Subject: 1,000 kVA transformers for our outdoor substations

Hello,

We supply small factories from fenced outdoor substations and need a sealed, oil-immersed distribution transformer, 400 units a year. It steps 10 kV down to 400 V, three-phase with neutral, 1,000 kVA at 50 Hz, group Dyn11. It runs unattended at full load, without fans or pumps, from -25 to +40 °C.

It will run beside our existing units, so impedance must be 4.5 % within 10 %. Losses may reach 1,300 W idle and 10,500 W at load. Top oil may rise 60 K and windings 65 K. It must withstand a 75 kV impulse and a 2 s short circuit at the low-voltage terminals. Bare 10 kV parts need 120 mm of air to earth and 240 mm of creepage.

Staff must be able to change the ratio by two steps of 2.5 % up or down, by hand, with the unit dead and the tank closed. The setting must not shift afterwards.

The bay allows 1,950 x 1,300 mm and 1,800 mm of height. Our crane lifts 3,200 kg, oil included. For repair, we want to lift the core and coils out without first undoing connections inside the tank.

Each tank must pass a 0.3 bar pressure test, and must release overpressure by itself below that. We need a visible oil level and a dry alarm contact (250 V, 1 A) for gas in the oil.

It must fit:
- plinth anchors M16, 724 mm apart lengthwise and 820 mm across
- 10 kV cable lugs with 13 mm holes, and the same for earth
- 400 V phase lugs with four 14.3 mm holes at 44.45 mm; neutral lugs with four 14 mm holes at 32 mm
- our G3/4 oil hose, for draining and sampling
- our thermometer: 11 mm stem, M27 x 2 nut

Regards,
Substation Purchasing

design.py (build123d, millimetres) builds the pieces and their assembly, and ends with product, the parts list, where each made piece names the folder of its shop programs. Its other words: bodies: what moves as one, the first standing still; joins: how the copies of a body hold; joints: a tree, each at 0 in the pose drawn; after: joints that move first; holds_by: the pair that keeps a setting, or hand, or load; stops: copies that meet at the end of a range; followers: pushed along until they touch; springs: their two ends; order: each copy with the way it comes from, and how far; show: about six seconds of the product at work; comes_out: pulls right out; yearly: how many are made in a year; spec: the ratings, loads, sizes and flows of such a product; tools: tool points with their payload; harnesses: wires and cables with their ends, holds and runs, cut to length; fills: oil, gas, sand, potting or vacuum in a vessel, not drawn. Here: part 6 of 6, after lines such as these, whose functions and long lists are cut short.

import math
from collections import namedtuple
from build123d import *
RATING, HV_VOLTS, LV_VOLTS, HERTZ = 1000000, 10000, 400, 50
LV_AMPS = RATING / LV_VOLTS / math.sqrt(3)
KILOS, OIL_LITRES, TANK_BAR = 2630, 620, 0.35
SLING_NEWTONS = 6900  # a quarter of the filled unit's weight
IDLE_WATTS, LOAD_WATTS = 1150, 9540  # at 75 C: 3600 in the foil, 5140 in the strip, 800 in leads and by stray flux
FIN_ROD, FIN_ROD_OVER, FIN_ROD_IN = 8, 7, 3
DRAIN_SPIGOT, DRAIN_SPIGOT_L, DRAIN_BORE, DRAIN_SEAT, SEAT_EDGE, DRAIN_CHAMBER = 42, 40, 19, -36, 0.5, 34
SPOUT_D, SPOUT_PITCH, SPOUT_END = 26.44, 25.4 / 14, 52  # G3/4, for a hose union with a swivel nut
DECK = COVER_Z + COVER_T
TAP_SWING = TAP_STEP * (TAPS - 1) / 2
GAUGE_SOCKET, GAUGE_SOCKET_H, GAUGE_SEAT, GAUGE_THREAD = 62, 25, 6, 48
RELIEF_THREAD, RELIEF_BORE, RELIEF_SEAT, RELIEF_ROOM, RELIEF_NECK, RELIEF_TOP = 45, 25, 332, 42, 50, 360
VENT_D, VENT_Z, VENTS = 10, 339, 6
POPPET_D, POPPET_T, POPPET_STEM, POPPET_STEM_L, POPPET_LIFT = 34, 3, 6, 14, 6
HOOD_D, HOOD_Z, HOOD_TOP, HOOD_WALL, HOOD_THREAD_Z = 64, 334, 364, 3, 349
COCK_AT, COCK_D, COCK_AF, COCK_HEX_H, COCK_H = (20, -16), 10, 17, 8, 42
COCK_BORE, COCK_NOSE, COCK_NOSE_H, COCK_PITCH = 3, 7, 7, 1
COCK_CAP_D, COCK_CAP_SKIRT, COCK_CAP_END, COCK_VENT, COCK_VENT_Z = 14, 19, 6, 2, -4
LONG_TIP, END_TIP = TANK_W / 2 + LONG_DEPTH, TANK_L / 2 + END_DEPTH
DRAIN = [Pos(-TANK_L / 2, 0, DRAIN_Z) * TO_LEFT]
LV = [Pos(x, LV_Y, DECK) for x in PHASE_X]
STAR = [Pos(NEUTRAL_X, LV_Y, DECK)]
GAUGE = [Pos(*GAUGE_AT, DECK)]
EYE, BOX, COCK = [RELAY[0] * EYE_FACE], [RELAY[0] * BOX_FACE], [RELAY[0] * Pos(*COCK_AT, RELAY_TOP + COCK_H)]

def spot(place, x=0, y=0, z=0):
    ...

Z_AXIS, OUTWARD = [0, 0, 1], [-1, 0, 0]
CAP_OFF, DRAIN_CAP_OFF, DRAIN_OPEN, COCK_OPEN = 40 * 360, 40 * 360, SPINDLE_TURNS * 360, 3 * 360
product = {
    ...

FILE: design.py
    "spec": {
        "size": [2 * (END_TIP + FIN_ROD), 2 * (LONG_TIP + FIN_ROD), DECK + HOOD_TOP],
        "grams": 1000 * KILOS,
        "volts": HV_VOLTS, "amps": round(LV_AMPS), "hz": HERTZ, "ka": 32, "bil_kv": 75, "watts_lost": IDLE_WATTS + LOAD_WATTS, "cooling": "ONAN", "ip": "IP00",  # amps and ka: the 400 V side
        "work": [{"drive": "tap", "by": "hand", "out": "tap", "travel": 2 * TAP_SWING}],
        "loads": [{"in": "Pan-1", "bar": TANK_BAR}, *[{"on": lug, "newtons": SLING_NEWTONS, "way": Z_AXIS} for lug in ("Lifting lug-1", "Tank hook-1")]],
        "flows": [{"of": "oil", "bar": TANK_BAR, "in": spot(DRAIN[0], z=-DRAIN_SPIGOT_L), "out": spot(DRAIN[0], z=SPOUT_END - 2), "bore": DRAIN_BORE,
                   "open": {"drain cap": DRAIN_CAP_OFF, "drain valve": DRAIN_OPEN}, "shut": {"drain cap": DRAIN_CAP_OFF, "drain valve": 0}},
                  {"of": "oil", "bar": TANK_BAR, "in": spot(GAUGE[0], z=GAUGE_SOCKET_H), "out": spot(GAUGE[0], 0, (RELIEF_ROOM + RELIEF_NECK) / 4, VENT_Z), "bore": 16,
                   "open": {"relief valve": POPPET_LIFT}, "shut": {"relief valve": 0}},  # its body bears the tank's pressure, but the disc lifts at 0.25 bar
                  {"of": "oil", "bar": TANK_BAR, "in": spot(COCK[0], z=-COCK_H), "bore": 1,
                   "out": spot(COCK[0], 0, (COCK_D + COCK_CAP_D) / 4, COCK_VENT_Z + COCK_PITCH * COCK_OPEN / 360),
                   "open": {"bleed cock": COCK_OPEN}, "shut": {"bleed cock": 0}}],
        "use": "outdoor", "celsius": [-25, 105],
        "swap": {"pull": [0, 0, 1], "grip": "Lifting lug-1", "release": "cover bolts", "live": False, "tools": True},
        # The 12 kV bushings share their tank hole with the 24 kV size
        "mates": [["HV stud-1", "stud M12"], ["LV flag-1", "NEMA pad 4"], ["Earth stud-1", "stud M12"], ["LV porcelain-1", "bushing 1/2000"],
                  ["Neutral porcelain-1", "bushing 1/1250"], ["HV porcelain-1", "bushing 24/250"], ["Start bar-1", "bar end 80"], ["Drain spindle-1", "G3/4"],
                  ["Cover-1", "tank hole 1/2000", spot(LV[1]), Z_AXIS], ["Cover-1", "tank hole 1/1250", spot(STAR[0]), Z_AXIS]],
    },
}
